We lease gait-training machines to children's rehabilitation clinics and pay for their upkeep. We need a powered leg exoskeleton in which a small child walks while a therapist follows behind and keeps the balance.

1. **Volume and price.** 100 a year. This is premium equipment: fit and reliability count for more than price.
2. **Child.** Up to 25 kg. Either leg must carry that weight during a slow step, with the knee bent up to 30 degrees.
3. **Fit.** Hip to knee 200 to 230 mm and knee to ankle 200 to 240 mm, in steps of 30 mm at most. Leg spacing adjustable by at least 60 mm in total. The therapist sets all these without tools. A technician may move the hip joints 15 mm forward for a deeper pelvis. Chest girth up to 530 mm.
4. **Powered motion, each leg.** Hip 15 degrees back to 90 forward, and 15 out to the side. Knee 0 to 90. Ankle 15 up and 20 down. Hip and knee reach 150 degrees a second.
5. **Joint limits.** No knee may be driven more than 2 degrees backwards, even if the control fails. No finger may be caught between end stops.
6. **Stopping.** A stop control within the therapist's reach. After a stop or loss of power the knees hold the child and no joint drops suddenly. The therapist can free a knee without power. Nothing moves during charging.
7. **Therapist.** Two grips, 900 to 1400 mm above the floor over all settings, each taking 100 N fore and aft. A holder for tablets 110 to 140 mm across.
8. **Mass, width, running time.** 13 kg with battery. At most 650 mm wide at the widest setting. 2.5 hours on a charge.
9. **Hygiene.** Padding that touches the child comes off for washing.
10. **Repair.** A leg, or the wiring between its joints, is changed at the clinic without opening a drive.
11. **Cleaning.** The machine must be safe to wipe down between children.

## Design

**What one small leg has to carry**

1. **Load cases.** I let the frame carry the whole child, 250 N, on one foot, plus the machine's own weight, which I estimate at 14.9 kg.
   - Knee: 13.2 kg of machine lies above it, so it carries 379 N. With the longest links (260 and 273 mm) bent 30°, the knee stands 69 mm off the hip-ankle line: 379 × 0.069 = 26 N·m.
   - Hip, leg held straight out, with 3.5 kg of machine and an estimated 4.2 kg of child: 7.7 kg × 9.81 × 0.28 m = 21 N·m.
   - Ankle, weight on the sole's rear edge: 393 N × 0.052 m = 20 N·m.
   - Sideways, at the widest setting, with the child and 9.9 kg of machine beyond the standing leg: 347 N × 0.089 m = 31 N·m.

**Putting axes round a child's hips**

2. **Layout.** Each leg has four driven axes. The hip and knee drives sit outside the leg. Two struts, 82 mm apart, run down the shank. One outer strut would weigh less, but the foot and ankle actuator would hang from one side. The inner strut's knee is a plain hinge; a milled band behind the thigh ties it to the knee housing.

3. **Sideways axis.** An axis straight behind the child's hip joint would line up, but would bring the back plate's lower edge 37 mm below the hip, close to the seat when the child sits. I put the pivot in the back plate, 38 mm off centre and 50 mm above the hip drive's axis. The price is misalignment. For a hip joint 57 mm off centre, a swing of 22° would move the machine's leg about 3.5 mm along the child's and 20 mm sideways. So the sideways stop comes at 16°, which leaves under 15 mm. Padding and pelvis must absorb that. It could still strain a hip: the cuffs' push is to be measured on a dummy.

**Torque in a flat drive**

4. **Hip and knee.** A motor in line with a 100:1 strain-wave gear gives 0.128 × 100 × 0.7 = 9 N·m. It also stacks 27 mm of motor on a housing already 33 mm deep. I lay the motor 62.9 mm to the side and add a 24:16 belt. The barrel stays 47 mm deep, and 0.128 × 1.5 × 100 × 0.7 = 13 N·m continuous. The peak is held to 30 N·m, under the gear's 37. One crossed-roller bearing takes radial load and tilt in 10 mm of width.

5. **Output joint.** Two hardened 3 mm dowels at 11 mm radius carry the torque: 30 / 0.022 = 1,360 N each, or 193 MPa in shear. One sits in a slot that points at the other, so spacing errors can't jam them.

6. **Ankle and sideways motion.** I want 20 N·m of continuous torque here, where the rotary drive gives 13. At the ankle its 37 mm radius would also leave only 18 mm to the floor. I use ball-screw cylinders.
   - Ankle, lead 2 mm: 410 N on at least 57 mm gives 23 N·m; I rate it at 20, with a 38 N·m peak. That peak puts 670 N on a screw bearing with a 6.1 kN static rating.
   - Sideways, lead 1 mm: 960 N on 36 mm gives 35 N·m with the leg upright. At 16° the lever shrinks to 26 mm, which leaves 25 N·m. I rate this axis at 25, with a 34 N·m peak from 1,330 N.

**Limits that don't trust the control**

7. **End stops.** Two dogs on the output flange meet teeth inside the bearing plate, at −1° and 101° in the knee and −21° and 101° in the hip. At 30 N·m each dog bears about 730 N on 3.4 × 2.3 mm, or 93 MPa. The ankle cylinder stops inside its guide. Sideways, a 5 mm pin in the back plate runs in a closed track in the hip carrier.

8. **Loss of power.** A spring-applied brake on each knee motor holds 0.2 × 150 = 30 N·m, against 26 needed. It must grow to 0.3 N·m, or 45 at the knee, for a margin of at least 1.5. That is more than the gear's 37, so the gear is to be checked for the harder jolt, and the thigh shell's room and the 12 V supply for the bigger brake. A knob behind the thigh frees it by hand. Brakes on all eight axes would add mass, so the other six have relays that short their motors at rest. The stop button stands behind the right grip. A plug in the charge socket cuts the 12 V supply that feeds every relay and brake.

**Growing with the child**

9. **Leg length.** The thigh runs from 180 to 260 mm in steps of 10. A 4 mm index pin carries the weight (379 / 12.6 = 30 MPa), and two cam levers clamp out the play. The shank runs from 181 to 273 mm in steps of 23, with a pin in each strut.

10. **Lower struts.** They must slide inside the upper ones, so they are only 12 × 8 mm. If one strut took the whole 38 N·m ankle peak, its section at an index hole (60 mm³) would see about 630 MPa. That rules out 7075 aluminium, which yields near 500. I use 42CrMo4 bar, with a yield of at least 750. It is bought hardened and tempered, so no quench bows it after milling. The upper struts have room for a wider section and stay 7075.

11. **Pelvis.** Each leg slides 40 mm outward under a cam lever. A second set of holes moves the hip 19 mm forward.

**The therapist's end**

12. **Grips.** 100 N on a raised grip acts 420 mm above the upright's clamp: 42 N·m. At a screw hole the 16 × 1.5 mm tube has about 120 mm³, so 350 MPa. The same tube in 6061 would yield. I use 42CrMo4, bent soft, drilled, then hardened to 34 HRC. Yoke, headrest and grips are screwed to the uprights, and move up together by as much as 72 mm in steps of 24.

**Wiring that can be changed in a clinic**

13. **Loom.** Routing leads through the joints looks tidier, but a broken one means opening drives. The loom runs outside in 11 mm conduit, with keyed M12 plugs at the case and at each hip, knee and ankle drive. It holds power, the stop line and CAN; short leads inside end at each drive's own board.

14. **Battery.** 2.5 h at an estimated 45 W is 112 Wh. I fit 130 Wh at 21.6 V.

**Making 100 a year**

- **Milled 6061 and 7075:** plates, housings, links. Pocket corners are rounded for the cutter, and bearing seats open toward a set-up.
- **Turned:** flanges, rods, guides, input shafts. Forks, dogs and cross holes follow on the mill.
- **Steel stirrups:** milled, hardened, then their bush seats ground.
- **Sheet:** laser-cut foot plates, calf pod brackets and strap clamps; the headrest bow, calf bands and tablet tray are also formed.
- **Covers:** sintered PA12, painted, with walls mostly 2 to 2.5 mm thick. Moulds for so many handed covers wouldn't pay at this volume, and sintering allows inner bosses and undercuts.
- **Padding:** spacer fabric and webbing cut flat, so every piece curves one way only. An insole is two 2 mm rubber sheets glued together, the lower one cut out for hook-and-loop.
- **Bought:** motors, brakes, gear sets, ball screws, bearings, belts, pulleys, cam levers, index plungers, sensors, battery, vent membrane, switches, buckles, loom parts, fasteners.

**Assembly and service**

1. Fit the sideways bearings, hip carriers and cylinders to the back plate.
2. Add the open battery case with its board, then uprights, yoke, grips, tablet tray and stop button.
3. Build each leg aside. Set motor pulleys on the bench, where a key reaches their screws.
4. Slide the legs into the carriers, fit the guide screws and levers, and plug the loom.
5. Plug the battery, close the case, then fit the vest.

To remove a leg, unplug its loom at the case, take out one guide screw, open the lever and slide it out.

**Check against the brief**

1. Volume: processes suit 100 a year. Price: not costed. Reliability: not shown; the wear life of gears, belts and ball screws, and the struts' fatigue life, are to be worked out.
2. 25 kg on one leg: met by calculation, for short loads. The sideways axis needs 31 N·m at the widest setting, and 27 with each leg up to 30 mm out. The controller holds a swinging leg to 28 N·m, which would be too little here. On the standing leg only, it limits the cylinder's force instead of its torque: 1,330 N × 0.036 m = 48 N·m upright, and 34 at 16°. The knee needs 26 of 30 N·m peak. That is twice its continuous 13, so heat lets it hold 30° of bend for only about a quarter of the time. Whether a slow step needs more is to be worked out, and motor heating is to be tested.
3. Fit: met. Thigh 180–260, shank 181–273 and spacing 80 mm, all set by knobs and levers without tools; hip forward 19 mm, chest 600 mm.
4. Ranges: met. Hip −20 to 100°, 16° out; knee −1 to 100°; ankle 20° up, 25° down. Speed: designed for 180°/s, which is 4,500 rpm at the motor; to be tested on a nearly empty battery.
5. Knee limit: the stop lies at 1° backwards; its strength, and the gear's, in a full-speed impact is to be tested. Stops are enclosed; other gaps between moving links are to be tested with finger probes.
6. Stop control: met, 65 mm behind and beside the right grip's tube axis, and about 170 mm below the grip's head at every setting, as it rises with the yoke. Knees hold: by calculation up to 30° of bend, but with too little margin. Hand release and charging lock: met by design. Sudden drop: to be tested. I estimate that a hip sinks 20° a second under 15 N·m, and faster under the 21 of a leg held straight out.
7. Grips: height met, 1001 to 1245 mm at the middle of their heads. 100 N: met in the tube for a steady pull, at 350 MPa against a yield near 900; fatigue at its holes is to be worked out, and its clamps are to be tested. Tablets: met, 110 to 140 mm.
8. Mass: missed, about 14.9 kg. Would the buyer accept that, or pay for lighter plates and housings? Whether these can shed 1.9 kg is still to be worked out. Width: met, about 550 mm over the levers. Running time: to be tested.
9. Washing: met for cuffs (hook-and-loop, and two strap screws each), vest (eight screws), spine pad, headrest pad and insoles (hook-and-loop). Glue would keep the last two from the wash. In the insoles the hook-and-loop is sunk 2 mm deep, so that they still press on the sole sensors.
10. Repair: met for a whole leg and its loom. Missed for the sole sensors' lead, which crosses the ankle and ends inside the calf cover. It needs a sealed plug outside that cover.
11. Wiping down: missed. Open vents in the battery case's lid would let liquid in, so the lid has six 2 mm holes with a membrane behind them. But the lid's joint, the power switch, the charge socket, the slit grommets and the slots for leads in the front wall aren't sealed, and liquid could still short the battery. How to seal them is to be worked out; the case's heat and the other covers are to be tested. Each thigh shell also has an open slot round the brake's knob, which leads to the drive's board and needs a seal.

One more weak spot: the thigh space is 89 mm between band and shell, 79 inside the pads. A stout child may not fit. The buyer must name the thickest thigh; if it is too thick, the band and the inner bar must be set wider.

**Still to do**

None of these changes is in the model that follows.

1. First: the buyer's answer on thigh size, and on mass, since lighter plates and housings would have to pass the same tests.
2. Before release: knee brakes, the seals of battery case and thigh shells, the sensor plug, and every open sum and test named above.

design.py (build123d, millimetres) builds the pieces and their assembly, and ends with product, the parts list, where each made piece names the folder of its shop programs. Its other words: bodies: what moves as one, the first standing still; joins: how the copies of a body hold; joints: a tree, each at 0 in the pose drawn; stops: copies that meet at the end of a range; loops: pins that close a linkage; couples: gears, screws, belts and cables; springs: their two ends; cables: drawn only; order: each copy with the way it comes from, and how far; show: about six seconds of the product at work; bends: pressed aside as the other moves; carries: the load of its use; yearly: how many are made in a year; spec: the ratings, loads, sizes and flows of such a product; drives: what moves each axis; balances: it walks, flies, swims or balances; tolerances: datums, sizes and fits that matter, by piece. Part 1 of 5:

FILE: design.py
"""Paediatric gait-training exoskeleton: two legs with four drives each, on a back frame with handles."""

import math
from collections import defaultdict, namedtuple
from contextlib import contextmanager
from functools import cache

from build123d import *


# ---- Skeleton. x is the wearer's left, y the back; all sizes are those of the left side.
ANKLE_Z, SHANK, THIGH = 55, 250, 180
KNEE_Z = ANKLE_Z + SHANK
HIP_Z = KNEE_Z + THIGH
LEG_X, STRUT_GAP = 87, 82
# The abduction axis lies inside and below the upright rod that swings the leg. A child's hip joint, at x = 57, then moves
# 3 mm along the leg and 15 mm across it at the full 16 degrees, which the soft cuffs and the pelvis take up.
PIVOT_X, PIVOT_Z = 38, 535
ABDUCTION, HIP_RANGE, KNEE_RANGE, ANKLE_RANGE = (-2, 16), (-20, 100), (-1, 100), (-25, 20)
HARD_STOPS = {"hip": (-21, 101), "knee": (-1, 101)}  # inside the drives; the controller stretches the knee to 0 only
WIDTH_TRAVEL, THIGH_TRAVEL, DEPTH_STEP = 40, 80, 19

# ---- Threads: pitch, clearance hole, counterbore
PITCH = {2: 0.4, 2.5: 0.45, 3: 0.5, 4: 0.7, 5: 0.8, 6: 1}
CLEAR = {2: 2.4, 2.5: 2.9, 3: 3.4, 4: 4.5, 5: 5.5}
COUNTERBORE = {3: 6.2, 4: 8, 5: 9.5}
LEAD_IN, TIGHT, PIN_TIGHT = 0.4, 0.01, 0.02  # interference of a bearing in its seat, and of a dowel in its hole
NIP = 0.2  # a cover stands so far off its housing, so that its screws clamp the bearing's ring

# ---- Rotary drive of hip and knee. z runs from the output face into the housing, x toward the motor.
BARREL_R, DRIVE_T = 37, 47
BELT_SIDE_X = 190  # outer face of both drives
INNER_SIDE_X = BELT_SIDE_X - DRIVE_T
HIP_TILT, HIP_END_R, KNEE_END, FLANK = 18, 34, 117, 30
RING_T, PLATE_Z, COVER_Z = 2.5, 14.5, 41
ROLLER_BORE, ROLLER_D, ROLLER_T, ROLLER_SHOULDER = 30, 55, 10, 50  # crossed-roller bearing
GEAR_D, SPLINE_Z, WEB_Z, CHAMBER_Z, MOTOR_Z = 60, 22, 27, 33, 30  # strain-wave set of size 17
HUB_D, PILOT_D, HUB_SEAT_Z, HUB_DOWEL_DEPTH = 36, 11, -8, 5.5
SPIGOT_D, DOWEL_ZONE = PILOT_D - 0.1, 0.025  # a link's spigot only leads it onto its two dowels; their tolerance of position
DOWEL_PLAY, DOWEL_SLOT = 0.02, 0.5  # of two dowels, one enters a reamed hole and the other a slot that points at it, so much longer than wide
MOTOR_X, MOTOR_D, MOTOR_L, MOTOR_FLAT = 62.9, 43, 27, 1.5  # centres for a belt of 186 mm
BIG_TEETH, SMALL_TEETH, BELT_PITCH, BELT_W, PULLEY_W = 24, 16, 3, 6, 7.2
BELT_SET, MOTOR_SINK, PULLEY_HOLE = 0.6, 1.7, 15  # a motor slides so far each way to tension its belt; depth of its screws' heads; its pulley passes
RIM_R, STOP_D, STOP_L = 33, 5, 20
STRUT_HALF = 12
DOG_W, DOG_R, DOG_Z, DOG_CORNER, TOOTH_R = 10, 24.6, (12.8, 15.1), 2.2, 19.5  # two dogs on the output flange meet two teeth in the bearing plate
SPACER_L, KNEE_BOARD_X, BEARING_FLANGE = 30, 97.5, 1.1
WIRE_X, COVER_WIRE_X, WIRE_HOLE = 36.8, 34, 8  # the encoder's plug passes
SHAFT_D, SHAFT_END, SHAFT_FLATS = 8.006, 45, [(SPLINE_Z, WEB_Z), (CHAMBER_Z + 1.5, COVER_Z - 1.5)]
SHAFT_FLAT = SHAFT_D / 2 - 0.5
SHELL_Z, LEDGE_Z = 22, 26  # the knee housing's flange for the thigh shell
BRAKE_T, RELEASE_AXIS, RELEASE_R, RELEASE_SWING = 10, 8.5, 28, 15  # the knee brake's hand release: its knob's axis from the motor's back, the lever's reach and swing
RELEASE_X, RELEASE_SHANK = INNER_SIDE_X + MOTOR_Z - MOTOR_L - RELEASE_AXIS, 5

# ---- Ball-screw cylinder of ankle and abduction. z runs up the screw from the trunnions.
CYLINDER_CENTRES, SCREW_LEADS = 41.8, {"ankle": 2, "abduction": 1}  # centres for a belt of 144 mm
HEAD_UNDER, HEAD_FLOOR, HEAD_BOSS, HEAD_MOTOR, BOSS_R = -6, -1, -16, -4, 19.5
ROD_D, ROD_L, ROD_TIP, FORK_GAP, FORK_W = 20, 69, -7, 9.2, 17
GUIDE_D, ANKLE_GUIDE_END, HIP_GUIDE_END = 26, -81.5, -61.5
GUIDE_LIP, ROD_BUSH_L, RETAINER_D, RETAINER_T = 1, 10, 25, 1.5  # the nut's flange stops on the bush and on the retainer
ANKLE_ROD_X, ANKLE_TRUNNION, HEEL_PIN = 76, (76, 153), (61, 36)
ANKLE_MOTOR = (31.9, -27)
TRUNNION_L, TRUNNION_SUNK, TRUNNION_WALL, TRUNNION_PLAY = 8, 3.6, 3, 0.3  # a shoulder, how deep it is let into the head, its bush's wall, and the gap to it
ROD_MAGNET, STROKE_SENSOR = (4, 2, 64), (3.5, 8, 56, -79)  # diameter, height, place on the rod; thickness, width, length, lower end
HIP_ROD_X, HIP_ROD_Y, HIP_TRUNNION_Z, HIP_PIN_Z, POD_HALF = 74, 91, 660, 557, 29
WALL = 2.5  # of the nylon covers
ANKLE_POD_Y, ANKLE_POD_JOINS, HIP_POD_JOINS = (-45, 23), [(17.2, -73), (-18, -73)], [(17.5, -53)]
ANKLE_LID_TOP, ANKLE_LID_SEAT = 9, 7.5  # low enough to pass under the thigh when the shortest shank is bent
SCREW_PULLEY_Z, LOCK_NUT_Z, SPINDLE_THREAD, SPINDLE_END = -0.6, 2.4, 0.4, 6.4  # the spindle ends in M6x0.75 for a lock nut
ANKLE_BOARD = (24, -12.6, -50.5)  # the board's back lies so far toward the motor, to its side, and up
POD_LID_TOP, POD_BOARD, POD_PORT, POD_WIRE, POD_WINDOW = 23, (23, 16.5), (0, 12.5), (21, 21.5), (10, 7)

# ---- Loom. It lies wholly outside the covers, and is screwed to a keyed M12 socket at the case and at each drive
CONDUIT_D, LEADS_D, STOP_LEAD_D, GROMMET_HOLE = 11, 7, 4, 13
SOCKET_D, SOCKET_BACK, SOCKET_NUT, SOCKET_NOSE = 12, 5.5, 2.5, 10  # its thread; how far it reaches in, and its nut and its nose out from the wall's face
PLUG_D, PLUG_BEND, PLUG_END, PLUG_ARM = 13, 21, 30, 14  # from the wall to the side outlet and to the straight one; the side outlet's length
HIP_PORT, HIP_PORT_WAY, KNEE_PORT, ANKLE_PORT, CASE_PORT = (72.2, 34.4, 6.5), 80, (156.5, 352), (50, -71), (132, 600)
CLIP_RING = (130, 25, 13)
SOLE_PORT = (0, -26)  # the sole sensors' lead is laid in between the calf pod's halves

# ---- Thigh
BAR_X, BAR_T, BAR_HALF, BAR_END = 192.5, 13, 20, -208
SLIDE_HALF, SLIDE_T, SLIDE_TOP = 14, 11.5, 161
LEVER_Z = (408, 381)
GIB_Z, GIB_L, GIB_LUG = 317, 36, (-12.5, -5.5)
EDGE_HOLES, EDGE_HOLE_X, THIGH_PITCH = (380, 430), 197.5, 10  # the lower one of the rear edge takes the plunger
THIGH_CUFF = (40, 129, -72, 50, 40)  # x from, x to, y from, y to, corner radius
THIGH_STRAP_Z, STRAP_PIN, STRAP_PIN_Z = 394.5, (142, -34), 69.5
THIGH_BAND_T, THIGH_BAND_Z, BAND_TAB, BAND_BAR_SCREWS = 5.5, (77, 105), 17.5, (-14, 14)  # z from the knee; the last two from the strap
BAND_FOOT, BAND_SEAT, BAND_DOWEL_DEPTH = 62.5, 5, 5.5  # its foot reaches so far down the knee housing
BAND_SCREWS, BAND_DOWELS = [(76, 34.5), (90, 34.5)], [(67.5, 34.5), (99.5, 34.5)]  # along and into the knee drive; the dowels carry the inner strut's moment

# ---- Shank. A strut's z runs outward from its inner face, its x up from the ankle.
LOWER_W, LOWER_T, LOWER_TOP, RIB_W, RIB_T = 12, 8, 161, 8, 2
UPPER_T, UPPER_END, STRAP_PAD, TAPER_FROM = 11, 83, 15, 104
PIVOT_D, PIVOT_SEAT, PIVOT_EYE, BUSH_FLANGE = 8, 10, 5.3, 15  # flanged bush 8x10x5.5 of ankle and inner knee
INDEX_X, INDEX_PITCH, INDEX_Z, INDEX_STEPS = 95, 23, 5, (-3, 1)
STOP_SCREW_X = 155
BRACKET_SCREWS, BRACKET_T = (42, 80), 3
SHANK_CUFF = (50, 124, -66, 50, 33)
SHANK_STRAP_Z, BAND_T, STRAP_SCREWS, CLAMP_T = 239, 2, (-6.5, 6.5), 2
CLIP_SCREWS, CLIP_T = (111, 123), 3.5

# ---- Foot, about the leg's centre line
CUP_HALF, CUP_TOP, CUP_WALL, TOE_Y, HEEL_Y = 39, 44, 5, -45, 46
TREAD_T, SOLE_TOP, FOOT_PLATE_T = 3, 16, 2
FOOT_TOP = SOLE_TOP + FOOT_PLATE_T
STIRRUP_Z, STIRRUP_Y, LUG_SCREWS, FOOT_STRAP_Y = 34, 7, (28, 39), -29
ANCHOR_Z, ANCHOR_L, ANCHOR_T = FOOT_TOP + 8, 26, 1.5  # an anchor plate's screw, the way from it to its bar, and its thickness

# ---- Back frame
BACK_FRONT, BACK_REAR, BACK_TOP = 47, 60, 725
ARM_Y, ARM_Z, ARM_END, ARM_GUIDE_L = (74.5, 94.3), (492, 532), 10, 20
CARRIER_END, CARRIER_JAW, CARRIER_BACK, ARM_GUIDE_X, ARM_LEVER = 94, 10, 106, 58, (82, 99.5)
UPRIGHT_D, UPRIGHT_WALL, UPRIGHT_R = 16, 1.5, 40
UPRIGHT_FOOT, HANDLE_AT, UPRIGHT_Z = (77, 39), (105, 54), (672, 737, 795, 1010)
SADDLE_SCREWS, YOKE_SCREWS, YOKE_Z, YOKE_Y = (684, 710), (845, 869), (833, 881), (36, 42)
HANDLE_D, HANDLE_TOP, TIP_Z = 20, 1061, 1070
YOKE_PITCH, YOKE_STEPS = YOKE_SCREWS[1] - YOKE_SCREWS[0], 3  # for a taller child, yoke, headrest and handles are screwed to holes further up
COLLAR_Z = YOKE_SCREWS[1] + YOKE_PITCH
STOP_AT, STOP_PLATE_T, STOP_SCREWS = (138, 110), 4, [(-7.5, 876.5), (4, 876.5)]  # behind the right handle, open from above; the screws from the upright
TRAY_PIVOT, TRAY_HALF, TRAY_TILT, TRAY_T = (88, 857), 93, 32, 2
TRAY_BACK, TRAY_Z = 30, (-28, 77)
TABLET_WIDTHS, GRIP_AT, GUIDE_T, GUIDE_SCREW_Z = (110, 140), 7, 11, 40
JAW_SPRING, SPRING_X = (0.6, 6.6, 27, 60), 12.2  # wire, diameter, coils, length when the jaw is shut; they are 80 long when free
CASE_HALF, CASE_REAR, CASE_Z = 39, 146, (576, 744)  # battery case
BATTERY = (68, 40, 114)  # twelve 18650 cells

# ---- Padding of spacer fabric, and webbing
PAD_T, WEB_T, WEB_W, BINDING_T, BINDING_W = 5, 1.5, 25, 1, 7
BUCKLE_L, BUCKLE_BAR, PINCH = 17, 3, (4.4, 1.6)  # from the bar that the strap slides round to its anchor bar, and to the bar that pinches it
EYE_R, LAP = (BUCKLE_BAR + WEB_T) / 2, WEB_T + 0.03
VEST_HALF, VEST_FRONT, VEST_REAR, VEST_CORNERS = 88, -110, 39.5, (76, 64)
WAIST_Z, CHEST_Z, SLEEVE_D, BACKING_T = 592, 690, 8, 2
CUFF_LAP, CUFF_TUCK, CUFF_TAIL, TAB_AT = 32, -40, 56, 24  # a cuff's wings lap so far, and the inner one turns in at this angle; its strap's tail, and the red tab on it
TONGUE_LAP, TONGUE_SEWN, TONGUE_HEIGHT = 115, 30, (576, 710)  # behind the vest's wings, which part on a chest of up to 600 mm
HANGER_WAY, HANGER_CLAMP = 68, 84  # from the centre of the vest's rear corner

# ---- Boards: length, width, thickness, screws, their holes, corner radius
DRIVER = (32, 56, 1.6, [(0, 25), (0, -25)], 3.2, 6)
ENCODER = (27, 17, 1.0, [(-10.5, 5), (-10.5, -5)], 2.2, 2)
MAIN_BOARD = (64, 116, 1.6, [(x, y) for x in (-28, 28) for y in (-54, 54)], 3.2, 3)
DRIVER_PLUGS = {"power": (1, 13.4), "bus": (1, 1.4), "sensor": (1, -8.1), "brake": (1, -16.8), "motor": (-1, 12.6), "sole": (-1, -3.4), "hall": (-1, -15)}  # edge, y
MAIN_PLUGS = {"battery": (0, -49), "stop": (0, 12), "switch": (14, 12), "charge": (-14, 12),
              **{f"{side} {name}": (x, y) for side, x in (("left", -26), ("right", 26)) for name, y in (("leg", -11.5), ("pod", 1), ("leg bus", 14), ("pod bus", 27), ("handle", 40))}}
ENCODER_GAP = 4  # from the face that carries the cap to the board

SIDE, FRONT = Plane.YZ, Plane.XZ  # sketches in y and z along x; in x and z along -y


# ======================================================================== Sketch and feature helpers
def polar(r, angle, x=0, y=0):
    return x + r * math.cos(math.radians(angle)), y + r * math.sin(math.radians(angle))


def circle_of(count, d, start=0, x=0, y=0):
    return [polar(d / 2, start + 360 * k / count, x, y) for k in range(count)]


def paired(*points):
    """The points and their images across the x axis."""
    return [(x, y * s) for x, y in points for s in (1, -1)]


class Course:
    """Straights and arcs round a row of circles (x, y, r); a positive r turns left, and a point has none."""

    def __init__(self, *circles, closed=False):
        circles = [(*c, 0)[:3] for c in circles]
        circles = [c for c, before in zip(circles, circles[-1:] + circles) if math.dist(c, before) > 1e-6]
        pairs = list(zip(circles, circles[1:] + circles[:1] * closed))
        ways = [math.atan2(b[1] - a[1], b[0] - a[0]) + math.asin(max(-1, min(1, round((a[2] - b[2]) / math.dist(a[:2], b[:2]), 12)))) for a, b in pairs]
        on = lambda c, way: (c[0] + c[2] * math.sin(way), c[1] - c[2] * math.cos(way))
        self.legs, self.length = [], 0  # each leg: where it starts, length, point, heading, radius
        for k, ((a, b), way) in enumerate(zip(pairs, ways)):
            self.add(math.dist(on(a, way), on(b, way)), on(a, way), way, 0)
            if b[2] and (closed or k + 1 < len(ways)):
                turn = math.copysign(1, b[2]) * (ways[(k + 1) % len(ways)] - way) % math.tau
                self.add(turn * abs(b[2]), on(b, way), way, b[2])

    def add(self, length, point, way, r):
        if length > 1e-5:
            self.legs.append((self.length, length, point, way, r))
            self.length += length

    @staticmethod
    def along(leg, run, left=0):
        _, _, (x, y), way, r = leg
        turned = way + run / r if r else way
        x += r * (math.sin(turned) - math.sin(way)) if r else run * math.cos(way)
        y -= r * (math.cos(turned) - math.cos(way)) if r else -run * math.sin(way)
        return x - left * math.sin(turned), y + left * math.cos(turned)

    def at(self, s, left=0):
        leg = next((g for g in reversed(self.legs) if g[0] <= s), self.legs[0])
        return self.along(leg, s - leg[0], left)

    def edges(self, left=0, past=0):
        out = []
        for leg in self.legs:
            a, b = -past * (leg is self.legs[0]), leg[1] + past * (leg is self.legs[-1])
            p = [self.along(leg, run, left) for run in (a, (a + b) / 2, b)]
            out.append(Edge.make_three_point_arc(*p) if leg[4] else Edge.make_line(p[0], p[2]))
        return out

    def strip(self, t, past=0):
        ends = [Edge.make_line(self.at(s, t / 2), self.at(s, -t / 2)) for s in (-past, self.length + past)]
        return Face(Wire([*self.edges(t / 2, past), ends[1], *self.edges(-t / 2, past), ends[0]]))


def hull(*circles):
    """The face inside a belt laid anticlockwise round circles."""
    return Face(Wire(Course(*circles, closed=True).edges()))


def outline(*corners):
    """A polygon of corners (x, y) or (x, y, radius)."""
    circles = []
    for a, b, c in zip(corners[-1:] + corners, corners, corners[1:] + corners[:1]):
        u, v = (Vector(b[:2]) - Vector(a[:2])).normalized(), (Vector(c[:2]) - Vector(b[:2])).normalized()
        r, turn = (*b, 0)[2], u.cross(v).Z
        centre = Vector(b[:2]) + (v - u) * (r / abs(turn) if r else 0)
        circles.append((centre.X, centre.Y, math.copysign(r, turn)))
    return hull(*circles)


def both_sides(*corners):
    """An outline that is symmetric about the x axis, from its half below that axis."""
    return outline(*corners, *[(c[0], -c[1], *c[2:]) for c in reversed(corners) if c[1]])


def across(*half):
    """An outline that is symmetric about the y axis, from its right half going up."""
    return outline(*half, *[(-c[0], *c[1:]) for c in reversed(half)])


def box(x0, x1, y0, y1, r=0):
    return outline((x0, y0, r), (x1, y0, r), (x1, y1, r), (x0, y1, r))


def disc(d, x=0, y=0):
    return Face(Wire.make_circle(d / 2, Plane((x, y, 0))))


def slot(a, b, d):
    return hull((*a, d / 2), (*b, d / 2))


def beside(point, heading, run, out):
    """So far along a heading from a point, and so far to its right."""
    return polar(out, heading - 90, *polar(run, heading, *point))


def hexagon(across):
    return outline(*circle_of(6, across / math.cos(math.pi / 6)))


def pad(faces, z0, z1, on=Plane.XY, mode=Mode.ADD):
    faces = faces if isinstance(faces, list) else [faces]
    extrude([on.offset(z0).location * f for f in faces], z1 - z0, dir=on.z_dir, mode=mode)


def pocket(faces, z0, z1, on=Plane.XY):
    pad(faces, z0, z1, on, Mode.SUBTRACT)


def turned(profile, points=((0, 0),), on=Plane.XY, mode=Mode.ADD):
    """Revolves a profile of (diameter, z) or (diameter, z, radius) about z, at each of the points."""
    section = FRONT.location * outline(*[(p[0] / 2, *p[1:]) for p in profile])
    solid = Solid.revolve(section, 360, Axis.Z)
    add([on.location * Pos(x, y) * solid for x, y in points], mode=mode)


def bore(points, steps, on=Plane.XY):
    """Stepped holes: steps are (diameter, z) from the mouth to the bottom."""
    turned([(0, steps[0][1]), *steps, (0, steps[-1][1])], points, on, Mode.SUBTRACT)


def holes(points, d, z0, z1, on=Plane.XY):
    bore(points, [(d, z0), (d, z1)], on)


def seat(points, d, z0, z1, on=Plane.XY):
    """A fitted bore with a lead-in at its mouth z0."""
    bore(points, [(d + 2 * LEAD_IN, z0), (d, z0 + math.copysign(LEAD_IN, z1 - z0)), (d, z1)], on)


def tapped(points, m, z0, z1, on=Plane.XY):
    """Blind threads from z0 to z1; the core hole runs two pitches further."""
    core = m - PITCH[m]
    bore(points, [(m, z0), (m, z1), (core, z1), (core, z1 + math.copysign(2 * PITCH[m], z1 - z0))], on)


def counterbored(points, m, z0, head, z1, on=Plane.XY):
    bore(points, [(COUNTERBORE[m], z0), (COUNTERBORE[m], head), (CLEAR[m], head), (CLEAR[m], z1)], on)


def countersunk(points, m, z0, z1, on=Plane.XY):
    d = round(2.24 * m, 2)
    bore(points, [(d, z0), (CLEAR[m], z0 + math.copysign((d - CLEAR[m]) / 2, z1 - z0)), (CLEAR[m], z1)], on)


def slot_ends(first, second):
    """The slot for the second dowel of a pair."""
    heading = math.degrees(math.atan2(second[1] - first[1], second[0] - first[0]))
    return [polar(s * DOWEL_SLOT / 2, heading, *second) for s in (1, -1)]


def dowel_seats(pair, d, z0, z1, on=Plane.XY):
    holes(pair[:1], d + DOWEL_PLAY, z0, z1, on)
    pocket(slot(*slot_ends(*pair), d + DOWEL_PLAY), *sorted((z0, z1)), on)


def motor_slot_ends(centre):
    """The slots for a motor's screws lie along its belt, which comes from the origin. One screw lies between the belt's runs and two outside, where a key reaches them."""
    angle = math.degrees(math.atan2(centre[1], centre[0]))
    return [[beside(centre, angle, x + s * BELT_SET, y) for s in (1, -1)] for x, y in MOTOR_SCREWS]


def motor_slots(centre, z):  # in a web whose top lies at z
    ends = motor_slot_ends(centre)
    holes([centre], PULLEY_HOLE, z - 3, z)
    pocket([slot(a, b, CLEAR[3]) for a, b in ends], z - 3, z)
    for a, b in ends:
        pocket(slot(a, b, COUNTERBORE[3]), z - MOTOR_SINK, z)
        pocket(slot(centre, min(a, b, key=lambda end: math.dist(end, centre)), COUNTERBORE[3]), z - MOTOR_SINK, z)


def port(on, depth=4, hole=GROMMET_HOLE):
    """The seat of a socket, or of a slit grommet, which lets its leads' plugs pass: a flat wall below z = 0, with room on both its faces."""
    room = GROMMET_HOLE + 2
    pad(disc(room + 0.6), -WALL, 0, on)
    bore([(0, 0)], [(room, 2), (room, 0), (hole, 0), (hole, -WALL), (room, -WALL), (room, -WALL - depth)], on)


def socket_port(on, depth=4):
    port(on, depth, SOCKET_D + 0.3)


def lofted(*sections, mode=Mode.ADD, ruled=False):
    """A smooth body through (z, face) sections."""
    loft([Pos(0, 0, z) * face for z, face in sections], ruled=ruled, mode=mode)


def level(part, z, axis=Axis.Z):
    """The outer edges of the faces that lie square to the axis at z."""
    return [e for f in part.faces().filter_by(GeomType.PLANE).filter_by(axis).filter_by_position(axis, z - 0.01, z + 0.01) for e in f.outer_wire().edges()]


def other_hand(part):
    return mirror(part, Plane.XZ)


Blank = namedtuple("Blank", "course t pattern")  # a flat pattern (along the course, height), and the course of its middle layer


def rolled(blank):
    """The blank as it lies along its course, standing up along z."""
    course, t, pattern = blank
    size = pattern.bounding_box()

    def rim(edge, left):
        count = 1 if edge.geom_type == GeomType.LINE and abs(edge.tangent_at(0).X) < 1e-6 else max(4, round(edge.length / 5))
        spots = [edge.position_at(k / count) for k in range(count + 1)]
        return Edge.make_spline([Vector(*course.at(p.X, left), p.Y) for p in spots], parameters=list(range(count + 1)))

    screws = [w.edge() for w in pattern.inner_wires() if len(w.edges()) == 1]
    if len(pattern.outer_wire().edges()) == 4:
        sheet = Solid.extrude(Pos(0, 0, size.min.Y) * course.strip(t), (0, 0, size.size.Y))
    else:
        sheet = Solid.extrude(Pos(0, 0, size.min.Y - 2) * course.strip(t, 0.4), (0, 0, size.size.Y + 4))
        for wire in [pattern.outer_wire(), *[w for w in pattern.inner_wires() if len(w.edges()) > 1]]:
            knife = Shell([Face.make_surface_from_curves(rim(e, t / 2 + 0.3), rim(e, -t / 2 - 0.3)) for e in wire.edges()])
            parts = sorted(sheet.split(knife, Keep.ALL), key=lambda part: max(v.Z for v in part.vertices()))
            sheet = parts[0] if wire.is_same(pattern.outer_wire()) else parts[-1]
    for hole in screws:
        a, b = [Vector(*course.at(hole.arc_center.X, left), hole.arc_center.Y) for left in (t, -t)]
        sheet = sheet.cut(Solid.make_cylinder(hole.radius, 2 * t, Plane(a, z_dir=b - a)))
    return sheet


# ======================================================================== Hole patterns that two pieces share
RING_SCREWS = paired(*[polar(RIM_R, a) for a in (28, 88, 135)])
HUB_SCREWS = circle_of(8, 22, 22.5)
HUB_DOWELS = circle_of(2, 22)
SPLINE_SCREWS = circle_of(6, 54, 30)
MOTOR_SCREWS = circle_of(3, 22, 60)
CAP_SCREWS = paired((0, 13.5))
HIP_BELT_SCREWS = paired(polar(RIM_R, 160), polar(RIM_R, 68), polar(29.5, 60, MOTOR_X))
KNEE_BELT_SCREWS = paired(polar(RIM_R, 160), polar(RIM_R, 68), (82, 28.5))
BELT_DOWELS = paired(polar(RIM_R, 108))
HIP_COVER_SCREWS = [(MOTOR_X + 29.5, 0), *paired((45, 29.5))]
SHELL_SCREWS = paired((58, 33.5), (109, 33.5))
ARM_SCREWS = [(40 + k * DEPTH_STEP, z) for k in (0, 1) for z in (-11, 11)]  # from the hip axis, and from the arm's middle
ARM_DOWELS = [(30.5 + k * DEPTH_STEP, 0) for k in (0, 2)]
SLIDE_SCREWS = paired((-24, 6), (50, 6))
GIB_SCREWS = [(x, BAR_HALF + 3.5) for x in (-7, 7)]
GUIDE_SCREWS = circle_of(4, 32, 45)
HIP_POD_SCREWS = paired((-14, 22), (60, 22))
ANKLE_POD_SCREWS = [(-15.5, 17.5), (-15.5, -26), (24, 8)]
FOOT_SCREWS = [(s * (CUP_HALF - CUP_WALL / 2), y) for s in (1, -1) for y in (-18, 14)]
SOLE_SENSORS = [(s * 15, y) for s in (1, -1) for y in (-28, 20)]
CASE_SCREWS = [(s * 22, z) for s in (1, -1) for z in (606, 722)]
LID_SCREWS = [(s * (CASE_HALF - 5), z) for s in (1, -1) for z in (CASE_Z[0] + 4.5, CASE_Z[1] - 4.5)]
VEST_SCREWS = [(s * 17, z) for s in (1, -1) for z in (WAIST_Z, CHEST_Z)]
TRUNNION_ARM_X, TRUNNION_ARM_SINK, TRUNNION_ARM_SCREWS = 45, 1.5, (HIP_TRUNNION_Z - 7, HIP_TRUNNION_Z + 7)
HEADREST_SCREWS = (-7, 7)
ENCODER_COVER_SCREWS = paired((0, 16))
TIP_SCREWS = (1048, 1056)
JAW_SCREWS = (-24, 24)


# ======================================================================== Rotary drive of hip and knee
def make_clamp_ring():
    """Only its lip bears, on the bearing's outer ring."""
    lip, back = ROLLER_D - 0.4, RING_T - NIP
    with BuildPart() as ring:
        turned([(ROLLER_SHOULDER, 0), (2 * BARREL_R - 1, 0), (2 * BARREL_R, 0.5), (2 * BARREL_R, back), (lip, back), (lip, RING_T), (ROLLER_SHOULDER, RING_T)])
        holes(RING_SCREWS, CLEAR[3], 0, RING_T)
        holes([(RIM_R, 0)], STOP_D + 0.3, 0, RING_T)  # for the abduction's stop pin
    return ring.part


def dog_corner(heading, side, r):
    """The circle in a corner between a dog's flank and a circle of r; a side of 1 is its right."""
    out = DOG_W / 2 - DOG_CORNER
    return *beside((0, 0), heading, math.sqrt((r - DOG_CORNER) ** 2 - out ** 2), side * out), DOG_CORNER


def bearing_plate(low, high):
    """The dogs swing between the two angles, behind the bearing, where no finger reaches."""
    r = DOG_R + 0.3
    with BuildPart() as plate:
        pad([disc(2 * BARREL_R), box(0, FLANK, -BARREL_R, BARREL_R)], RING_T, PLATE_Z)
        pad(disc(GEAR_D - 0.02), PLATE_Z, PLATE_Z + 2)  # spigot in the gear bore
        holes([(0, 0)], ROLLER_SHOULDER, RING_T, DOG_Z[0])
        holes([(0, 0)], ROLLER_SHOULDER, DOG_Z[1], PLATE_Z + 2)
        pocket(disc(2 * TOOTH_R), *DOG_Z)
        for a, b in ((low, high), (low + 180, high + 180)):
            pocket(hull(beside((0, 0), a, 10, DOG_W / 2), dog_corner(a, 1, r), (0, 0, r), dog_corner(b, -1, r), beside((0, 0), b, 10, -DOG_W / 2)), *DOG_Z)
        seat([(0, 0)], ROLLER_D, RING_T, RING_T + ROLLER_T)
        holes(RING_SCREWS, CLEAR[3], RING_T, PLATE_Z)
    return plate.part


def make_hip_bearing_plate():
    return bearing_plate(*[angle + HIP_TILT - 90 for angle in HARD_STOPS["hip"]])


def make_knee_bearing_plate():
    return bearing_plate(*HARD_STOPS["knee"])


def output_flange():
    """Its journal is shorter than the bearing, so that the link clamps the inner ring."""
    face, shoulder, top = RING_T + NIP, RING_T + ROLLER_T, PLATE_Z + 2
    turned([(0, face), (ROLLER_BORE - 1, face), (ROLLER_BORE, face + 0.5), (ROLLER_BORE, shoulder), (HUB_D, shoulder), (HUB_D, PLATE_Z),
            (PILOT_D - 0.02, PLATE_Z), (PILOT_D - 0.02, top - LEAD_IN), (PILOT_D - 0.82, top), (0, top)])
    seat([(0, 0)], PILOT_D, face, RING_T + 2)
    holes(HUB_SCREWS, 3, face, PLATE_Z)
    holes(HUB_DOWELS, 3 - PIN_TIGHT, face, PLATE_Z)


def make_output_flange():
    root, web = 1.6, HUB_D / 2 + 0.3
    run, out = math.sqrt((web + root) ** 2 - (DOG_W / 2 + root) ** 2), DOG_W / 2 + root
    dog = lambda a: [(*beside((0, 0), a, run, out), -root), dog_corner(a, 1, DOG_R), (0, 0, DOG_R), dog_corner(a, -1, DOG_R), (*beside((0, 0), a, run, -out), -root), (0, 0, web)]
    with BuildPart() as flange:
        pad(hull(*dog(0), *dog(180)), *DOG_Z)
        pocket(disc(HUB_D - 6), PLATE_Z, DOG_Z[1])
        output_flange()
        holes([(0, 0)], 3 - PIN_TIGHT, RING_T, PLATE_Z + 2)  # for the encoder's stem
    return flange.part


def make_abduction_flange():
    with BuildPart() as flange:
        output_flange()
        holes([(0, 0)], 6.1, PLATE_Z + 2, PLATE_Z + 0.4)  # for the encoder's magnet
    return flange.part


def make_input_shaft():
    with BuildPart() as shaft:
        turned([(5, SPLINE_Z), (7.4, SPLINE_Z), (SHAFT_D, SPLINE_Z + 0.3), (SHAFT_D, SHAFT_END - 0.3), (7.4, SHAFT_END), (5, SHAFT_END)])
        pocket([box(z0, z1, -5, 5) for z0, z1 in SHAFT_FLATS], SHAFT_FLAT, 5, Plane((0, 0, 0), (0, 0, 1), (1, 0, 0)))
    return shaft.part


def make_magnet_cup():
    with BuildPart() as cup:
        turned([(3.05, -3), (4.7, -3), (4.7, -1), (7.7, -1), (7.7, 2), (6.1, 2), (6.1, 0), (3.05, 0)])
    return cup.part


def gear_case(belt_screws, board_x, belt_end):
    """What the hip's and the knee's housing share inside."""
    seat([(0, 0)], GEAR_D, PLATE_Z, WEB_Z)
    pocket(hull((0, 0, 29.5), (belt_end, 0, 21)), CHAMBER_Z, COVER_Z)
    holes([(0, 0)], 16 - TIGHT, WEB_Z, CHAMBER_Z)
    holes([(0, 0)], 19, CHAMBER_Z - BEARING_FLANGE, CHAMBER_Z)
    holes(SPLINE_SCREWS, 3, WEB_Z, CHAMBER_Z)
    tapped(RING_SCREWS, 3, PLATE_Z, PLATE_Z + 6.5)
    motor_slots((MOTOR_X, 0), CHAMBER_Z)
    holes([(WIRE_X, 0)], WIRE_HOLE, PLATE_Z, CHAMBER_Z)
    tapped([(board_x + x, y) for x, y in DRIVER[3]], 3, MOTOR_Z, MOTOR_Z + 7)
    tapped(belt_screws, 3, COVER_Z, COVER_Z - 7)
    holes(BELT_DOWELS, 3 - PIN_TIGHT, COVER_Z, COVER_Z - 5)


def hip_outline(inset=0):
    return hull((0, 0, BARREL_R - inset), (MOTOR_X, 0, HIP_END_R - inset))


def make_hip_housing():
    room, barrel, r = HIP_END_R - 3.5, BARREL_R + 1, 4.5  # the motor's room goes round the bosses of the cover's screws
    end, _, side = [(*p, -4.2) for p in HIP_COVER_SCREWS]
    half = [(*polar(barrel + r, -32), r), side, (*polar(room - r, -107, MOTOR_X), r), (MOTOR_X, 0, room), (*polar(room - r, -22, MOTOR_X), r)]
    with BuildPart() as housing:
        pad(hip_outline(), PLATE_Z, COVER_Z)
        pocket([hull((0, 0, -barrel), *half, end, *[(x, -y, size) for x, y, size in reversed(half)]), slot((WIRE_X, 0), (MOTOR_X, 0), 9)], PLATE_Z, MOTOR_Z)
        gear_case(HIP_BELT_SCREWS, MOTOR_X, 54)
        pocket(hull((MOTOR_X, 0, 20), (MOTOR_X + 12, 0, 17)), CHAMBER_Z, COVER_Z)
        tapped(HIP_COVER_SCREWS, 3, PLATE_Z, PLATE_Z + 7)
    return housing.part


def knee_outline(half=BARREL_R):
    step = [(20, -BARREL_R, 6), (28, -half, 6)] if half < BARREL_R else []
    return both_sides((-BARREL_R, -BARREL_R, BARREL_R), *step, (KNEE_END, -half, 4))


def make_knee_housing():
    waist = 33
    with BuildPart() as housing:
        pad([disc(2 * BARREL_R), box(0, FLANK, -BARREL_R, BARREL_R)], PLATE_Z, SHELL_Z)
        pad(knee_outline(), SHELL_Z, LEDGE_Z)
        pad(knee_outline(waist), LEDGE_Z, COVER_Z)
        pad(outline((76, waist - 1), (107, waist - 1), (107, waist), (104.5, waist, 3), (102.5, BARREL_R, 2), (83, BARREL_R, 2), (80, waist, 4), (76, waist)), LEDGE_Z, COVER_Z)  # a raised pad on the front
        pad(outline((57, 1 - waist), (57, -waist), (60, -waist, 3), (62, -BARREL_R, 2), (104, -BARREL_R, 2), (106, -waist, 3), (109, -waist), (109, 1 - waist)), LEDGE_Z, COVER_Z)  # and one on the back for the thigh band
        holes(SHELL_SCREWS, 6.6, LEDGE_Z, COVER_Z)
        holes(SHELL_SCREWS, CLEAR[3], SHELL_Z, LEDGE_Z)
        pocket(both_sides((40, -28.5, 12), (KNEE_END - 3, -28.5, 5)), SHELL_Z, MOTOR_Z)
        pocket(slot((WIRE_X, 0), (MOTOR_X, 0), 9), PLATE_Z, MOTOR_Z)
        gear_case(KNEE_BELT_SCREWS, KNEE_BOARD_X, 92)
        tapped(BAND_SCREWS, 5, BARREL_R, BARREL_R - 8.5, FRONT)
        holes(BAND_DOWELS, 5 - PIN_TIGHT, BARREL_R, BARREL_R - 5, FRONT)
    return housing.part


def belt_cover(shape, screws, hollow):
    pad(shape, COVER_Z, DRIVE_T)
    pocket(hollow, COVER_Z, DRIVE_T - 2)
    holes([(0, 0)], 13.5, COVER_Z, DRIVE_T)
    seat([(0, 0)], 16 - TIGHT, COVER_Z, COVER_Z + 5)
    countersunk(screws, 3, DRIVE_T, COVER_Z)
    holes(BELT_DOWELS, 3.05, COVER_Z, DRIVE_T)
    pocket(slot((14, 0), (COVER_WIRE_X, 0), 4.5), DRIVE_T - 3, DRIVE_T)  # way for the encoder's lead
    holes([(COVER_WIRE_X, 0)], WIRE_HOLE, COVER_Z, DRIVE_T)


def on_hip_cover(points, step):
    """Holes of the hip arm, as they lie on the belt cover at one of its two settings."""
    return [beside((0, 0), HIP_TILT, y + step, sum(ARM_Z) / 2 - HIP_Z + z) for y, z in points]


COVER_DOWELS = [on_hip_cover(ARM_DOWELS, step) for step in (0, DEPTH_STEP)]


def make_hip_belt_cover():
    """It has a second set of holes for the hip arm, which sets the hip axis forward for a deeper pelvis."""
    with BuildPart() as cover:
        belt_cover(hip_outline(), HIP_BELT_SCREWS, [box(-27, -12, -12, 12, 6), box(18, 62, 11, 27, 6)])
        holes(on_hip_cover(ARM_SCREWS, 0) + on_hip_cover(ARM_SCREWS[2:], DEPTH_STEP), 5, COVER_Z, DRIVE_T)
        for pair in COVER_DOWELS:
            dowel_seats(pair, 5, COVER_Z, DRIVE_T)
        holes(CAP_SCREWS, 3, COVER_Z, DRIVE_T)
    return cover.part


def make_knee_belt_cover():
    with BuildPart() as cover:
        belt_cover(knee_outline(33), KNEE_BELT_SCREWS, [box(58, 112, -23, 23, 6), box(-12, 54, 13, 26, 6), box(-12, 54, -26, -13, 6)])
        holes(SLIDE_SCREWS, 4, COVER_Z, DRIVE_T)
        holes(SHELL_SCREWS, 6.6, COVER_Z, DRIVE_T)
    return cover.part


def encoder_room():
    """The encoder board's pocket over a face at z = 0."""
    pocket(box(-15, 18, -9.5, 9.5, 3.5), 0, ENCODER_GAP + ENCODER[2])


def make_encoder_cap():
    height = 8
    with BuildPart() as cap:
        pad(disc(43), 0, height)
        chamfer(level(cap, height), 1)
        encoder_room()
        holes(ENCODER[3], 2, 0, height)
        countersunk(CAP_SCREWS, 3, height, 0)
    return cap.part


def make_hip_cover():
    def section(inset, slope, start=FLANK + 0.3):
        end, flank, half, r = MOTOR_X + HIP_END_R - inset, 35.5 - inset / 2, HIP_END_R - inset / 2, 30 - inset / 2 - slope / 2
        return outline((start, slope / 2 - flank, 4), (end - slope, slope - half, r), (end, half, r), (start, flank, 4))

    top = -10.5
    with BuildPart() as cover:
        lofted(*[(z, section(inset, slope)) for z, inset, slope in ((PLATE_Z, 0, 0), (3, 0.2, 0), (-4, 2.5, 0.5), (-8, 6, 3), (top, 11, 7))])
        lofted(*[(z, section(inset, slope, FLANK + 3)) for z, inset, slope in ((PLATE_Z, 5, 0), (1, 5.2, 0), (-4, 7, 0.5), (top + WALL, 13, 4))], mode=Mode.SUBTRACT)
        pad([disc(8, *p) for p in HIP_COVER_SCREWS], 2, PLATE_Z)
        pad(disc(2 * BARREL_R + 4.6) & box(FLANK + 1, MOTOR_X, -BARREL_R, BARREL_R), -4, PLATE_Z)  # the wall follows the barrel, and leaves room for the plugs
        pocket(disc(2 * BARREL_R + 0.6), -2, PLATE_Z)
        counterbored(HIP_COVER_SCREWS, 3, top, PLATE_Z - 6, PLATE_Z)
        socket_port(Plane(HIP_PORT, z_dir=(*polar(1, HIP_PORT_WAY), 0)))
    return cover.part


# ======================================================================== Ball-screw cylinder of ankle and abduction
def cylinder_head(motor, motor_d, screws):
    """Bearing seat, motor seat and holes of a cylinder's head."""
    pad(disc(2 * BOSS_R), HEAD_BOSS + NIP, HEAD_UNDER)
    holes([(0, 0)], 15.5, HEAD_BOSS, HEAD_FLOOR)
    seat([(0, 0)], 19, HEAD_BOSS + NIP, -3)
    tapped(GUIDE_SCREWS, 3, HEAD_BOSS, HEAD_BOSS + 6.5)
    pocket(disc(motor_d + 2 * BELT_SET + 0.2, *motor), HEAD_UNDER, HEAD_MOTOR)
    motor_slots(motor, HEAD_FLOOR)
    holes(screws, CLEAR[3], HEAD_UNDER, 6)


def trunnion_seat(y):
    """In a lug's face at y: a reamed seat for the screw's shoulder, and its thread."""
    inward = math.copysign(1, y)
    holes([(0, 0)], 6, -y, inward * TRUNNION_SUNK - y, FRONT)
    tapped([(0, 0)], 5, -y, inward * (TRUNNION_SUNK + 6.4) - y, FRONT)


POD_EYE = HIP_ROD_Y - BACK_REAR  # from an abduction cylinder's middle to the walls that carry it


def pod_window(x=0, y=0, more=0):
    return slot((x - POD_WINDOW[0] / 2, y), (x + POD_WINDOW[0] / 2, y), POD_WINDOW[1] + more)


def hip_pod_outline(inset=0):
    return box(-21 + inset, 67 - inset, inset - POD_HALF, POD_HALF - inset, 11 - inset)


def make_abduction_head():
    face = POD_EYE - TRUNNION_PLAY
    with BuildPart() as head:
        pad(hip_pod_outline(), HEAD_UNDER, HEAD_FLOOR)
        lug = across((9.5, 18), (9.5, POD_HALF), (7.7, POD_HALF, 3.2), (6, face))
        pad([lug, Rot(Z=180) * lug], HEAD_UNDER, 6)
        cylinder_head((CYLINDER_CENTRES, 0), MOTOR_D, HIP_POD_SCREWS)
        pocket([pod_window(*p) for p in paired(POD_WIRE)], HEAD_UNDER, HEAD_FLOOR)  # the motor's plugs pass
        for s in (1, -1):
            trunnion_seat(s * face)
    return head.part


def ankle_pod_outline(inset=0):
    y0, y1 = ANKLE_POD_Y[0] + inset, ANKLE_POD_Y[1] - inset
    x0, x1 = -21 + inset, 51 - inset
    return outline((x0, y0, 5 - inset), (x1, y0, 18 - inset), (x1, -9 - 0.4 * inset, 18 - inset), (15 - 0.4 * inset, y1, 14 - inset), (x0, y1, 9 - inset))


def make_ankle_head():
    out = (STRUT_GAP - ANKLE_POD_Y[1] + ANKLE_POD_Y[0]) / 2 - BRACKET_T - TRUNNION_PLAY
    with BuildPart() as head:
        pad(ankle_pod_outline(), HEAD_UNDER, 6)
        for y, turn in zip(ANKLE_POD_Y, (180, 0)):
            pad(Pos(0, y) * Rot(Z=turn) * across((8.8, -1), (8.8, 0), (5.5, 0, 3.2), (5.5, out)), HEAD_UNDER, 6)
        pocket(hull((0, 0, 14.5), (*ANKLE_MOTOR, 15.3)), HEAD_FLOOR, 6)
        cylinder_head(ANKLE_MOTOR, 30, ANKLE_POD_SCREWS)
        for y in ANKLE_POD_Y:
            trunnion_seat(y + math.copysign(out, y))
    return head.part


def guide_bore(end):
    """From the retainer's recess down to the lip under the bush."""
    recess, bush = HEAD_BOSS - RETAINER_T, end + GUIDE_LIP + ROD_BUSH_L
    return [(RETAINER_D, HEAD_BOSS), (RETAINER_D, recess), (23.2, recess), (23.2, bush + 0.5), (23, bush), (23, end + GUIDE_LIP)]


def rod_guide(end):
    with BuildPart() as guide:
        turned([(2 * BOSS_R, HEAD_BOSS), (2 * BOSS_R, HEAD_BOSS - 3), (GUIDE_D, HEAD_BOSS - 3), (GUIDE_D, end), (ROD_D + 0.5, end), (ROD_D + 0.5, end + GUIDE_LIP), *reversed(guide_bore(end))])
        holes(GUIDE_SCREWS, CLEAR[3], HEAD_BOSS, HEAD_BOSS - 3)
    return guide.part


def make_ankle_rod_guide():
    return rod_guide(ANKLE_GUIDE_END)


def make_abduction_rod_guide():
    return rod_guide(HIP_GUIDE_END)


def make_bearing_retainer():
    low, top = HEAD_BOSS - RETAINER_T, HEAD_BOSS + 1
    with BuildPart() as retainer:
        turned([(16.5, low), (RETAINER_D - 0.04, low), (RETAINER_D - 0.04, HEAD_BOSS), (18.97, HEAD_BOSS), (18.97, top), (16.5, top)])
    return retainer.part


MAGNET_SEAT = ROD_MAGNET[1] + 0.3 - ROD_D / 2


def make_rod():
    """The cylinder's rod, about its fork's pin."""
    d, tip = ROD_D - 0.05, ROD_TIP
    with BuildPart() as rod:
        turned([(8.5, tip), (d - 4, tip), (d, tip + 2), (d, ROD_L - 0.5), (d - 1, ROD_L), (14, ROD_L), (14, ROD_L - 14), (13, ROD_L - 14), (13, ROD_L - 16), (8.5, ROD_L - 16)])  # M14x1 for the ball nut
        pocket(box(-ROD_D, ROD_D, -FORK_GAP / 2, FORK_GAP / 2), tip, 12)
        pocket([box(-ROD_D, ROD_D, s * FORK_W / 2, s * ROD_D) for s in (1, -1)], tip, 7)
        holes([(0, 0)], 6, -ROD_D, ROD_D, FRONT)
        holes([(0, ROD_MAGNET[2])], ROD_MAGNET[0] + 0.1, -ROD_D, MAGNET_SEAT, SIDE)  # at the ankle, for the stroke sensor's magnet
    return rod.part


BELT_WAY = math.degrees(math.atan2(ANKLE_MOTOR[1], ANKLE_MOTOR[0]))
ANKLE_BOARD_PLANE = Plane((*beside((0, 0), BELT_WAY, ANKLE_BOARD[0], -ANKLE_BOARD[1]), ANKLE_BOARD[2]), (*polar(1, BELT_WAY - 90), 0), (*polar(-1, BELT_WAY), 0))
BOARD_GROOVE, BOARD_POST = 1, DRIVER[3][0]
SENSOR_X = -GUIDE_D / 2 - 0.3 - STROKE_SENSOR[0]


@cache
def ankle_pod():
    """The calf pod's cup before it is split at the trunnions."""
    end, (_, width, length, low) = ANKLE_GUIDE_END - 0.5, STROKE_SENSOR
    half, tall = DRIVER[0] / 2, DRIVER[1] / 2
    with BuildPart() as pod:
        pad(ankle_pod_outline(), end, HEAD_UNDER)
        fillet(level(pod, end), 4)
        pocket(ankle_pod_outline(2), end + WALL, HEAD_UNDER)
        holes([(0, 0)], GUIDE_D + 0.4, end, end + WALL)
        pad([disc(7, *p) for p in ANKLE_POD_SCREWS], HEAD_UNDER - 12, HEAD_UNDER)
        pad([box(-20, -16, -29, -23), slot((24, 8), (28, 9), 5)], HEAD_UNDER - 12, HEAD_UNDER)
        holes(ANKLE_POD_SCREWS, 2.3, HEAD_UNDER, HEAD_UNDER - 12)
        pad([box(y - 3.8, y + 3.8, end + 2, z + 3.8, 1) for y, z in ANKLE_POD_JOINS], -17, 5.5, SIDE)
        pad(box(-20, SENSOR_X + 1.5, -width / 2 - 2, width / 2 + 2), end + 2, low + length)  # the stroke sensor's bed
        pocket(box(SENSOR_X, SENSOR_X + 2, -width / 2 - 0.1, width / 2 + 0.1), low, low + length + 1)
        # the driver board stands across the pod, where its plugs have room, in a groove and against a post
        pad(box(-half + 5, half - 5, -tall - 2.5, -tall + BOARD_GROOVE), -1.8, DRIVER[2] + 1.8, ANKLE_BOARD_PLANE)
        pocket(box(-half, half, -tall - 0.1, 0), -0.1, DRIVER[2] + 0.1, ANKLE_BOARD_PLANE)
        pocket(box(-7, 3, -20.1, 0), DRIVER[2], DRIVER[2] + 6.4, ANKLE_BOARD_PLANE)  # room for its relay
        post = ANKLE_BOARD[2] + BOARD_POST[1]
        pad(box(11, 15, ANKLE_POD_Y[0] + 1, -29), post - 3, post + 3)
        pad(disc(6, *BOARD_POST), -7, 0, ANKLE_BOARD_PLANE)
        holes([BOARD_POST], 1.7, 0, -7, ANKLE_BOARD_PLANE)
        pocket(disc(2 * BOSS_R + 0.4), HEAD_BOSS - 7, HEAD_UNDER)
        pad(hull((-40, -64, 3), (-20, -48, -20), (-14, -12, 2), (-38, -12, 2)), -21.8, -20.5, SIDE)  # a raised panel with a curved crease
        counterbored(ANKLE_POD_JOINS, 3, -21, -4, 0, SIDE)
        holes(ANKLE_POD_JOINS, 2.3, 0, 5.5, SIDE)
        pad(outline((28, end), (60, end), (60, -62, 4), (46, -49)), 20, -ANKLE_POD_Y[0] - 0.01, FRONT)  # heel for the conduit
        pocket(disc(32, *ANKLE_MOTOR), end + WALL, HEAD_UNDER)
        socket_port(Plane((ANKLE_PORT[0], ANKLE_POD_Y[0], ANKLE_PORT[1]), z_dir=(0, -1, 0)), 19)
        pocket(box(40, ANKLE_PORT[0], ANKLE_PORT[1] - 7.45, ANKLE_PORT[1] + 7.45), 23.5, -ANKLE_POD_Y[0] - WALL, FRONT)  # the socket comes in from the side
        holes([SOLE_PORT], 4, end, end + WALL)
    return pod.part


def make_calf_pod_front():
    return split(ankle_pod(), SIDE, Keep.BOTTOM)


def make_calf_pod_rear():
    return split(ankle_pod(), SIDE, Keep.TOP)


def make_calf_pod_lid():
    with BuildPart() as lid:
        pad(ankle_pod_outline(), 6, ANKLE_LID_TOP)
        fillet(level(lid, ANKLE_LID_TOP), 1.5)
        pocket(hull((0, 0, 14.5), (*ANKLE_MOTOR, 14)), 6, ANKLE_LID_TOP - 2)
        counterbored(ANKLE_POD_SCREWS, 3, ANKLE_LID_TOP, ANKLE_LID_SEAT, 6)
    return lid.part

@cache
def hip_pod():
    """The abduction pod's lower cover before it is split along its length."""
    def sections(inset):
        return [(z, box(-21 + inset, x - inset, inset - half, half - inset, r - inset)) for z, x, half, r in ((-16, 66, 25, 12), (-25, 66, 25, 14), (-34, 65, 24.8, 15))]

    def funnel(inset):
        return [(z, box(-21 + inset, x - inset, inset - half, half - inset, r - inset)) for z, x, half, r in ((-34, 58, 24.8, 15), (-42, 43, 24, 13), (-52, 30, 22.5, 10), (HIP_GUIDE_END - 0.5, 22, 20, 8))]

    with BuildPart() as pod:
        pad(hip_pod_outline(), -19, HEAD_UNDER)
        fillet(level(pod, -19), 3)
        lofted(*sections(0))
        lofted(*funnel(0))
        pocket(hip_pod_outline(2), -16.5, HEAD_UNDER)
        pocket(box(-19, 63.8, -22.4, 22.4, 17), -31.8, -16)
        pocket(disc(2 * BOSS_R + 0.4), -23, HEAD_UNDER)
        lofted(*[(z + 2.3, face) for z, face in funnel(3.5)], mode=Mode.SUBTRACT)
        holes([(0, 0)], GUIDE_D + 0.4, HIP_GUIDE_END - 1, HIP_GUIDE_END + 3)
        pad([disc(7, *p) for p in HIP_POD_SCREWS], -17, HEAD_UNDER)
        holes(HIP_POD_SCREWS, 2.3, HEAD_UNDER, -17)
        pad([disc(8, *p) for p in HIP_POD_JOINS], -18, 18, FRONT)
        counterbored(HIP_POD_JOINS, 3, 26, 5, 0, FRONT)
        holes(HIP_POD_JOINS, 2.3, 0, -12, FRONT)
    return pod.part


def make_abduction_pod_front():
    return split(hip_pod(), FRONT, Keep.TOP)


def make_abduction_pod_rear():
    return split(hip_pod(), FRONT, Keep.BOTTOM)


def make_abduction_pod_lid():
    with BuildPart() as lid:
        pad(hip_pod_outline(), HEAD_FLOOR, POD_LID_TOP)
        fillet(level(lid, POD_LID_TOP), 3.5)
        pocket(hip_pod_outline(2), HEAD_FLOOR, POD_LID_TOP - WALL)
        pad([disc(9, *p) for p in HIP_POD_SCREWS], HEAD_FLOOR, POD_LID_TOP - WALL)
        posts = [(POD_BOARD[0] + y, x) for x, y in DRIVER[3]]
        pad([disc(6, *p) for p in posts], POD_BOARD[1], POD_LID_TOP - WALL)
        holes(posts, 1.7, POD_BOARD[1], POD_LID_TOP - 1.2)
        for s in (1, -1):  # its inner corners slope down
            pad(box(-19.5, -6, s * 11, s * 20), POD_LID_TOP - 9.5, POD_LID_TOP - 1)
            pocket(outline((-22, POD_LID_TOP - 7), (-6, POD_LID_TOP), (-6, POD_LID_TOP + 1), (-22, POD_LID_TOP + 1)), *sorted((s * 13, s * 30)), FRONT)
        counterbored(HIP_POD_SCREWS, 3, POD_LID_TOP, 3, HEAD_FLOOR)
        pocket([box(-9.8, 9.8, s * 17.7, s * (POD_HALF + 1)) for s in (1, -1)], HEAD_FLOOR, 6.3)
        port(Plane((-21, *POD_PORT), z_dir=(-1, 0, 0)), 2)
    return lid.part


# ======================================================================== Thigh
def hub(face, outer):
    """A link's boss on an output flange, in the drive's own frame: the link lies between z = outer and z = face."""
    pad(disc(HUB_D), face, RING_T)
    turned([(0, RING_T), (SPIGOT_D, RING_T), (SPIGOT_D, RING_T + 1.5), (0, RING_T + 1.5)])
    counterbored(HUB_SCREWS, 3, outer, HUB_SEAT_Z, RING_T)
    dowel_seats(HUB_DOWELS, 3, RING_T, RING_T - HUB_DOWEL_DEPTH)


def make_thigh_bar():
    """In the hip drive's frame, x up."""
    inner = BELT_SIDE_X - BAR_X
    outer = inner - BAR_T
    with BuildPart() as bar:
        pad(both_sides((BAR_END, -BAR_HALF, BAR_HALF), (-38, -BAR_HALF, 3), (-34, -HUB_D / 2, 3), (HUB_D / 2, -HUB_D / 2, HUB_D / 2)), outer, inner)
        chamfer(level(bar, outer), 0.8)
        hub(inner, outer)
        pocket(box(BAR_END - 10, SLIDE_TOP - THIGH + 0.5, -SLIDE_HALF - 0.05, SLIDE_HALF + 0.05, 4.5), -SLIDE_T, inner)
        holes([(z - HIP_Z, 0) for z in LEVER_Z], CLEAR[5], outer, inner)
        pocket([slot((-64, 0), (-48, 0), 5), disc(2.5, -41), disc(4, -116), disc(2.5, -194)], outer, inner)  # sight holes
        lug = across((GIB_L / 2 + 1.5, BAR_HALF - 1), (GIB_L / 2 + 1.5, BAR_HALF), (GIB_L / 2 - 1, BAR_HALF, 2.2), (GIB_L / 2 - 1, BAR_HALF + 7, 2))
        for s in (1, -1):
            pad(Pos(GIB_Z - HIP_Z, 0) * Rot(Z=90 - 90 * s) * lug, *GIB_LUG)
            holes([(GIB_Z - HIP_Z + x, s * y) for x, y in GIB_SCREWS], CLEAR[3], *GIB_LUG)
            spot_faced = [(8.5, s * BAR_HALF), (8.5, s * (BAR_HALF - 0.5)), (6, s * (BAR_HALF - 0.5)), (6, s * SLIDE_HALF)]
            bore([(z - HIP_Z, BELT_SIDE_X - EDGE_HOLE_X) for z in EDGE_HOLES], spot_faced, FRONT)
    return bar.part


GIB_LIP = SLIDE_HALF - 3


def make_thigh_slide():
    """Over the knee's belt cover, x up from the knee."""
    low, gib = LEVER_Z[1] - KNEE_Z, GIB_Z - KNEE_Z
    with BuildPart() as slide:
        pad(both_sides((-35, -SLIDE_HALF, 8), (SLIDE_TOP, -SLIDE_HALF, 5)), 0, SLIDE_T)
        pocket(slot((low, 0), (SLIDE_TOP + 5, 0), 6), 0, SLIDE_T)
        pocket(box(low - 8, SLIDE_TOP + 10, -5.6, 5.6, 3.5), 0, 6.5)  # for the nut bar
        for s in (1, -1):  # the gibs run in these rebates and stop at their ends
            pocket(box(gib - GIB_L / 2, gib + GIB_L / 2 + THIGH_TRAVEL, s * GIB_LIP, s * (SLIDE_HALF + 6), 2.2), 0, 2.5)
            steps = [(EDGE_HOLES[0] - KNEE_Z + x, EDGE_HOLE_X - BELT_SIDE_X) for x in range(0, THIGH_TRAVEL + 1, THIGH_PITCH)]
            holes(steps, 4.1, s * SLIDE_HALF, s * (SLIDE_HALF - 5), FRONT)  # for the plunger
        pocket(box(KNEE_END, SLIDE_TOP + 5, -20, 20), 0, 2.5)  # clears the hip's clamp ring
        encoder_room()
        tapped(ENCODER[3], 2, ENCODER_GAP + ENCODER[2], 9)
        counterbored(SLIDE_SCREWS, 4, SLIDE_T, 6.5, 0)
    return slide.part


def make_gib():
    """Under a lug of the thigh bar, in the bar's frame, about its own middle."""
    with BuildPart() as gib:
        pad(box(-GIB_L / 2, GIB_L / 2, BAR_HALF, BAR_HALF + 7, 2.2), GIB_LUG[1], -0.3)
        pad(box(-GIB_L / 2, GIB_L / 2, GIB_LIP + 0.1, BAR_HALF + 7, 2.2), -2.4, -0.3)
        holes(GIB_SCREWS, 3, GIB_LUG[1], -0.3)
    return gib.part


LEVER_SPOTS = [(s * (LEVER_Z[0] - LEVER_Z[1]) / 2, 0) for s in (1, -1)]
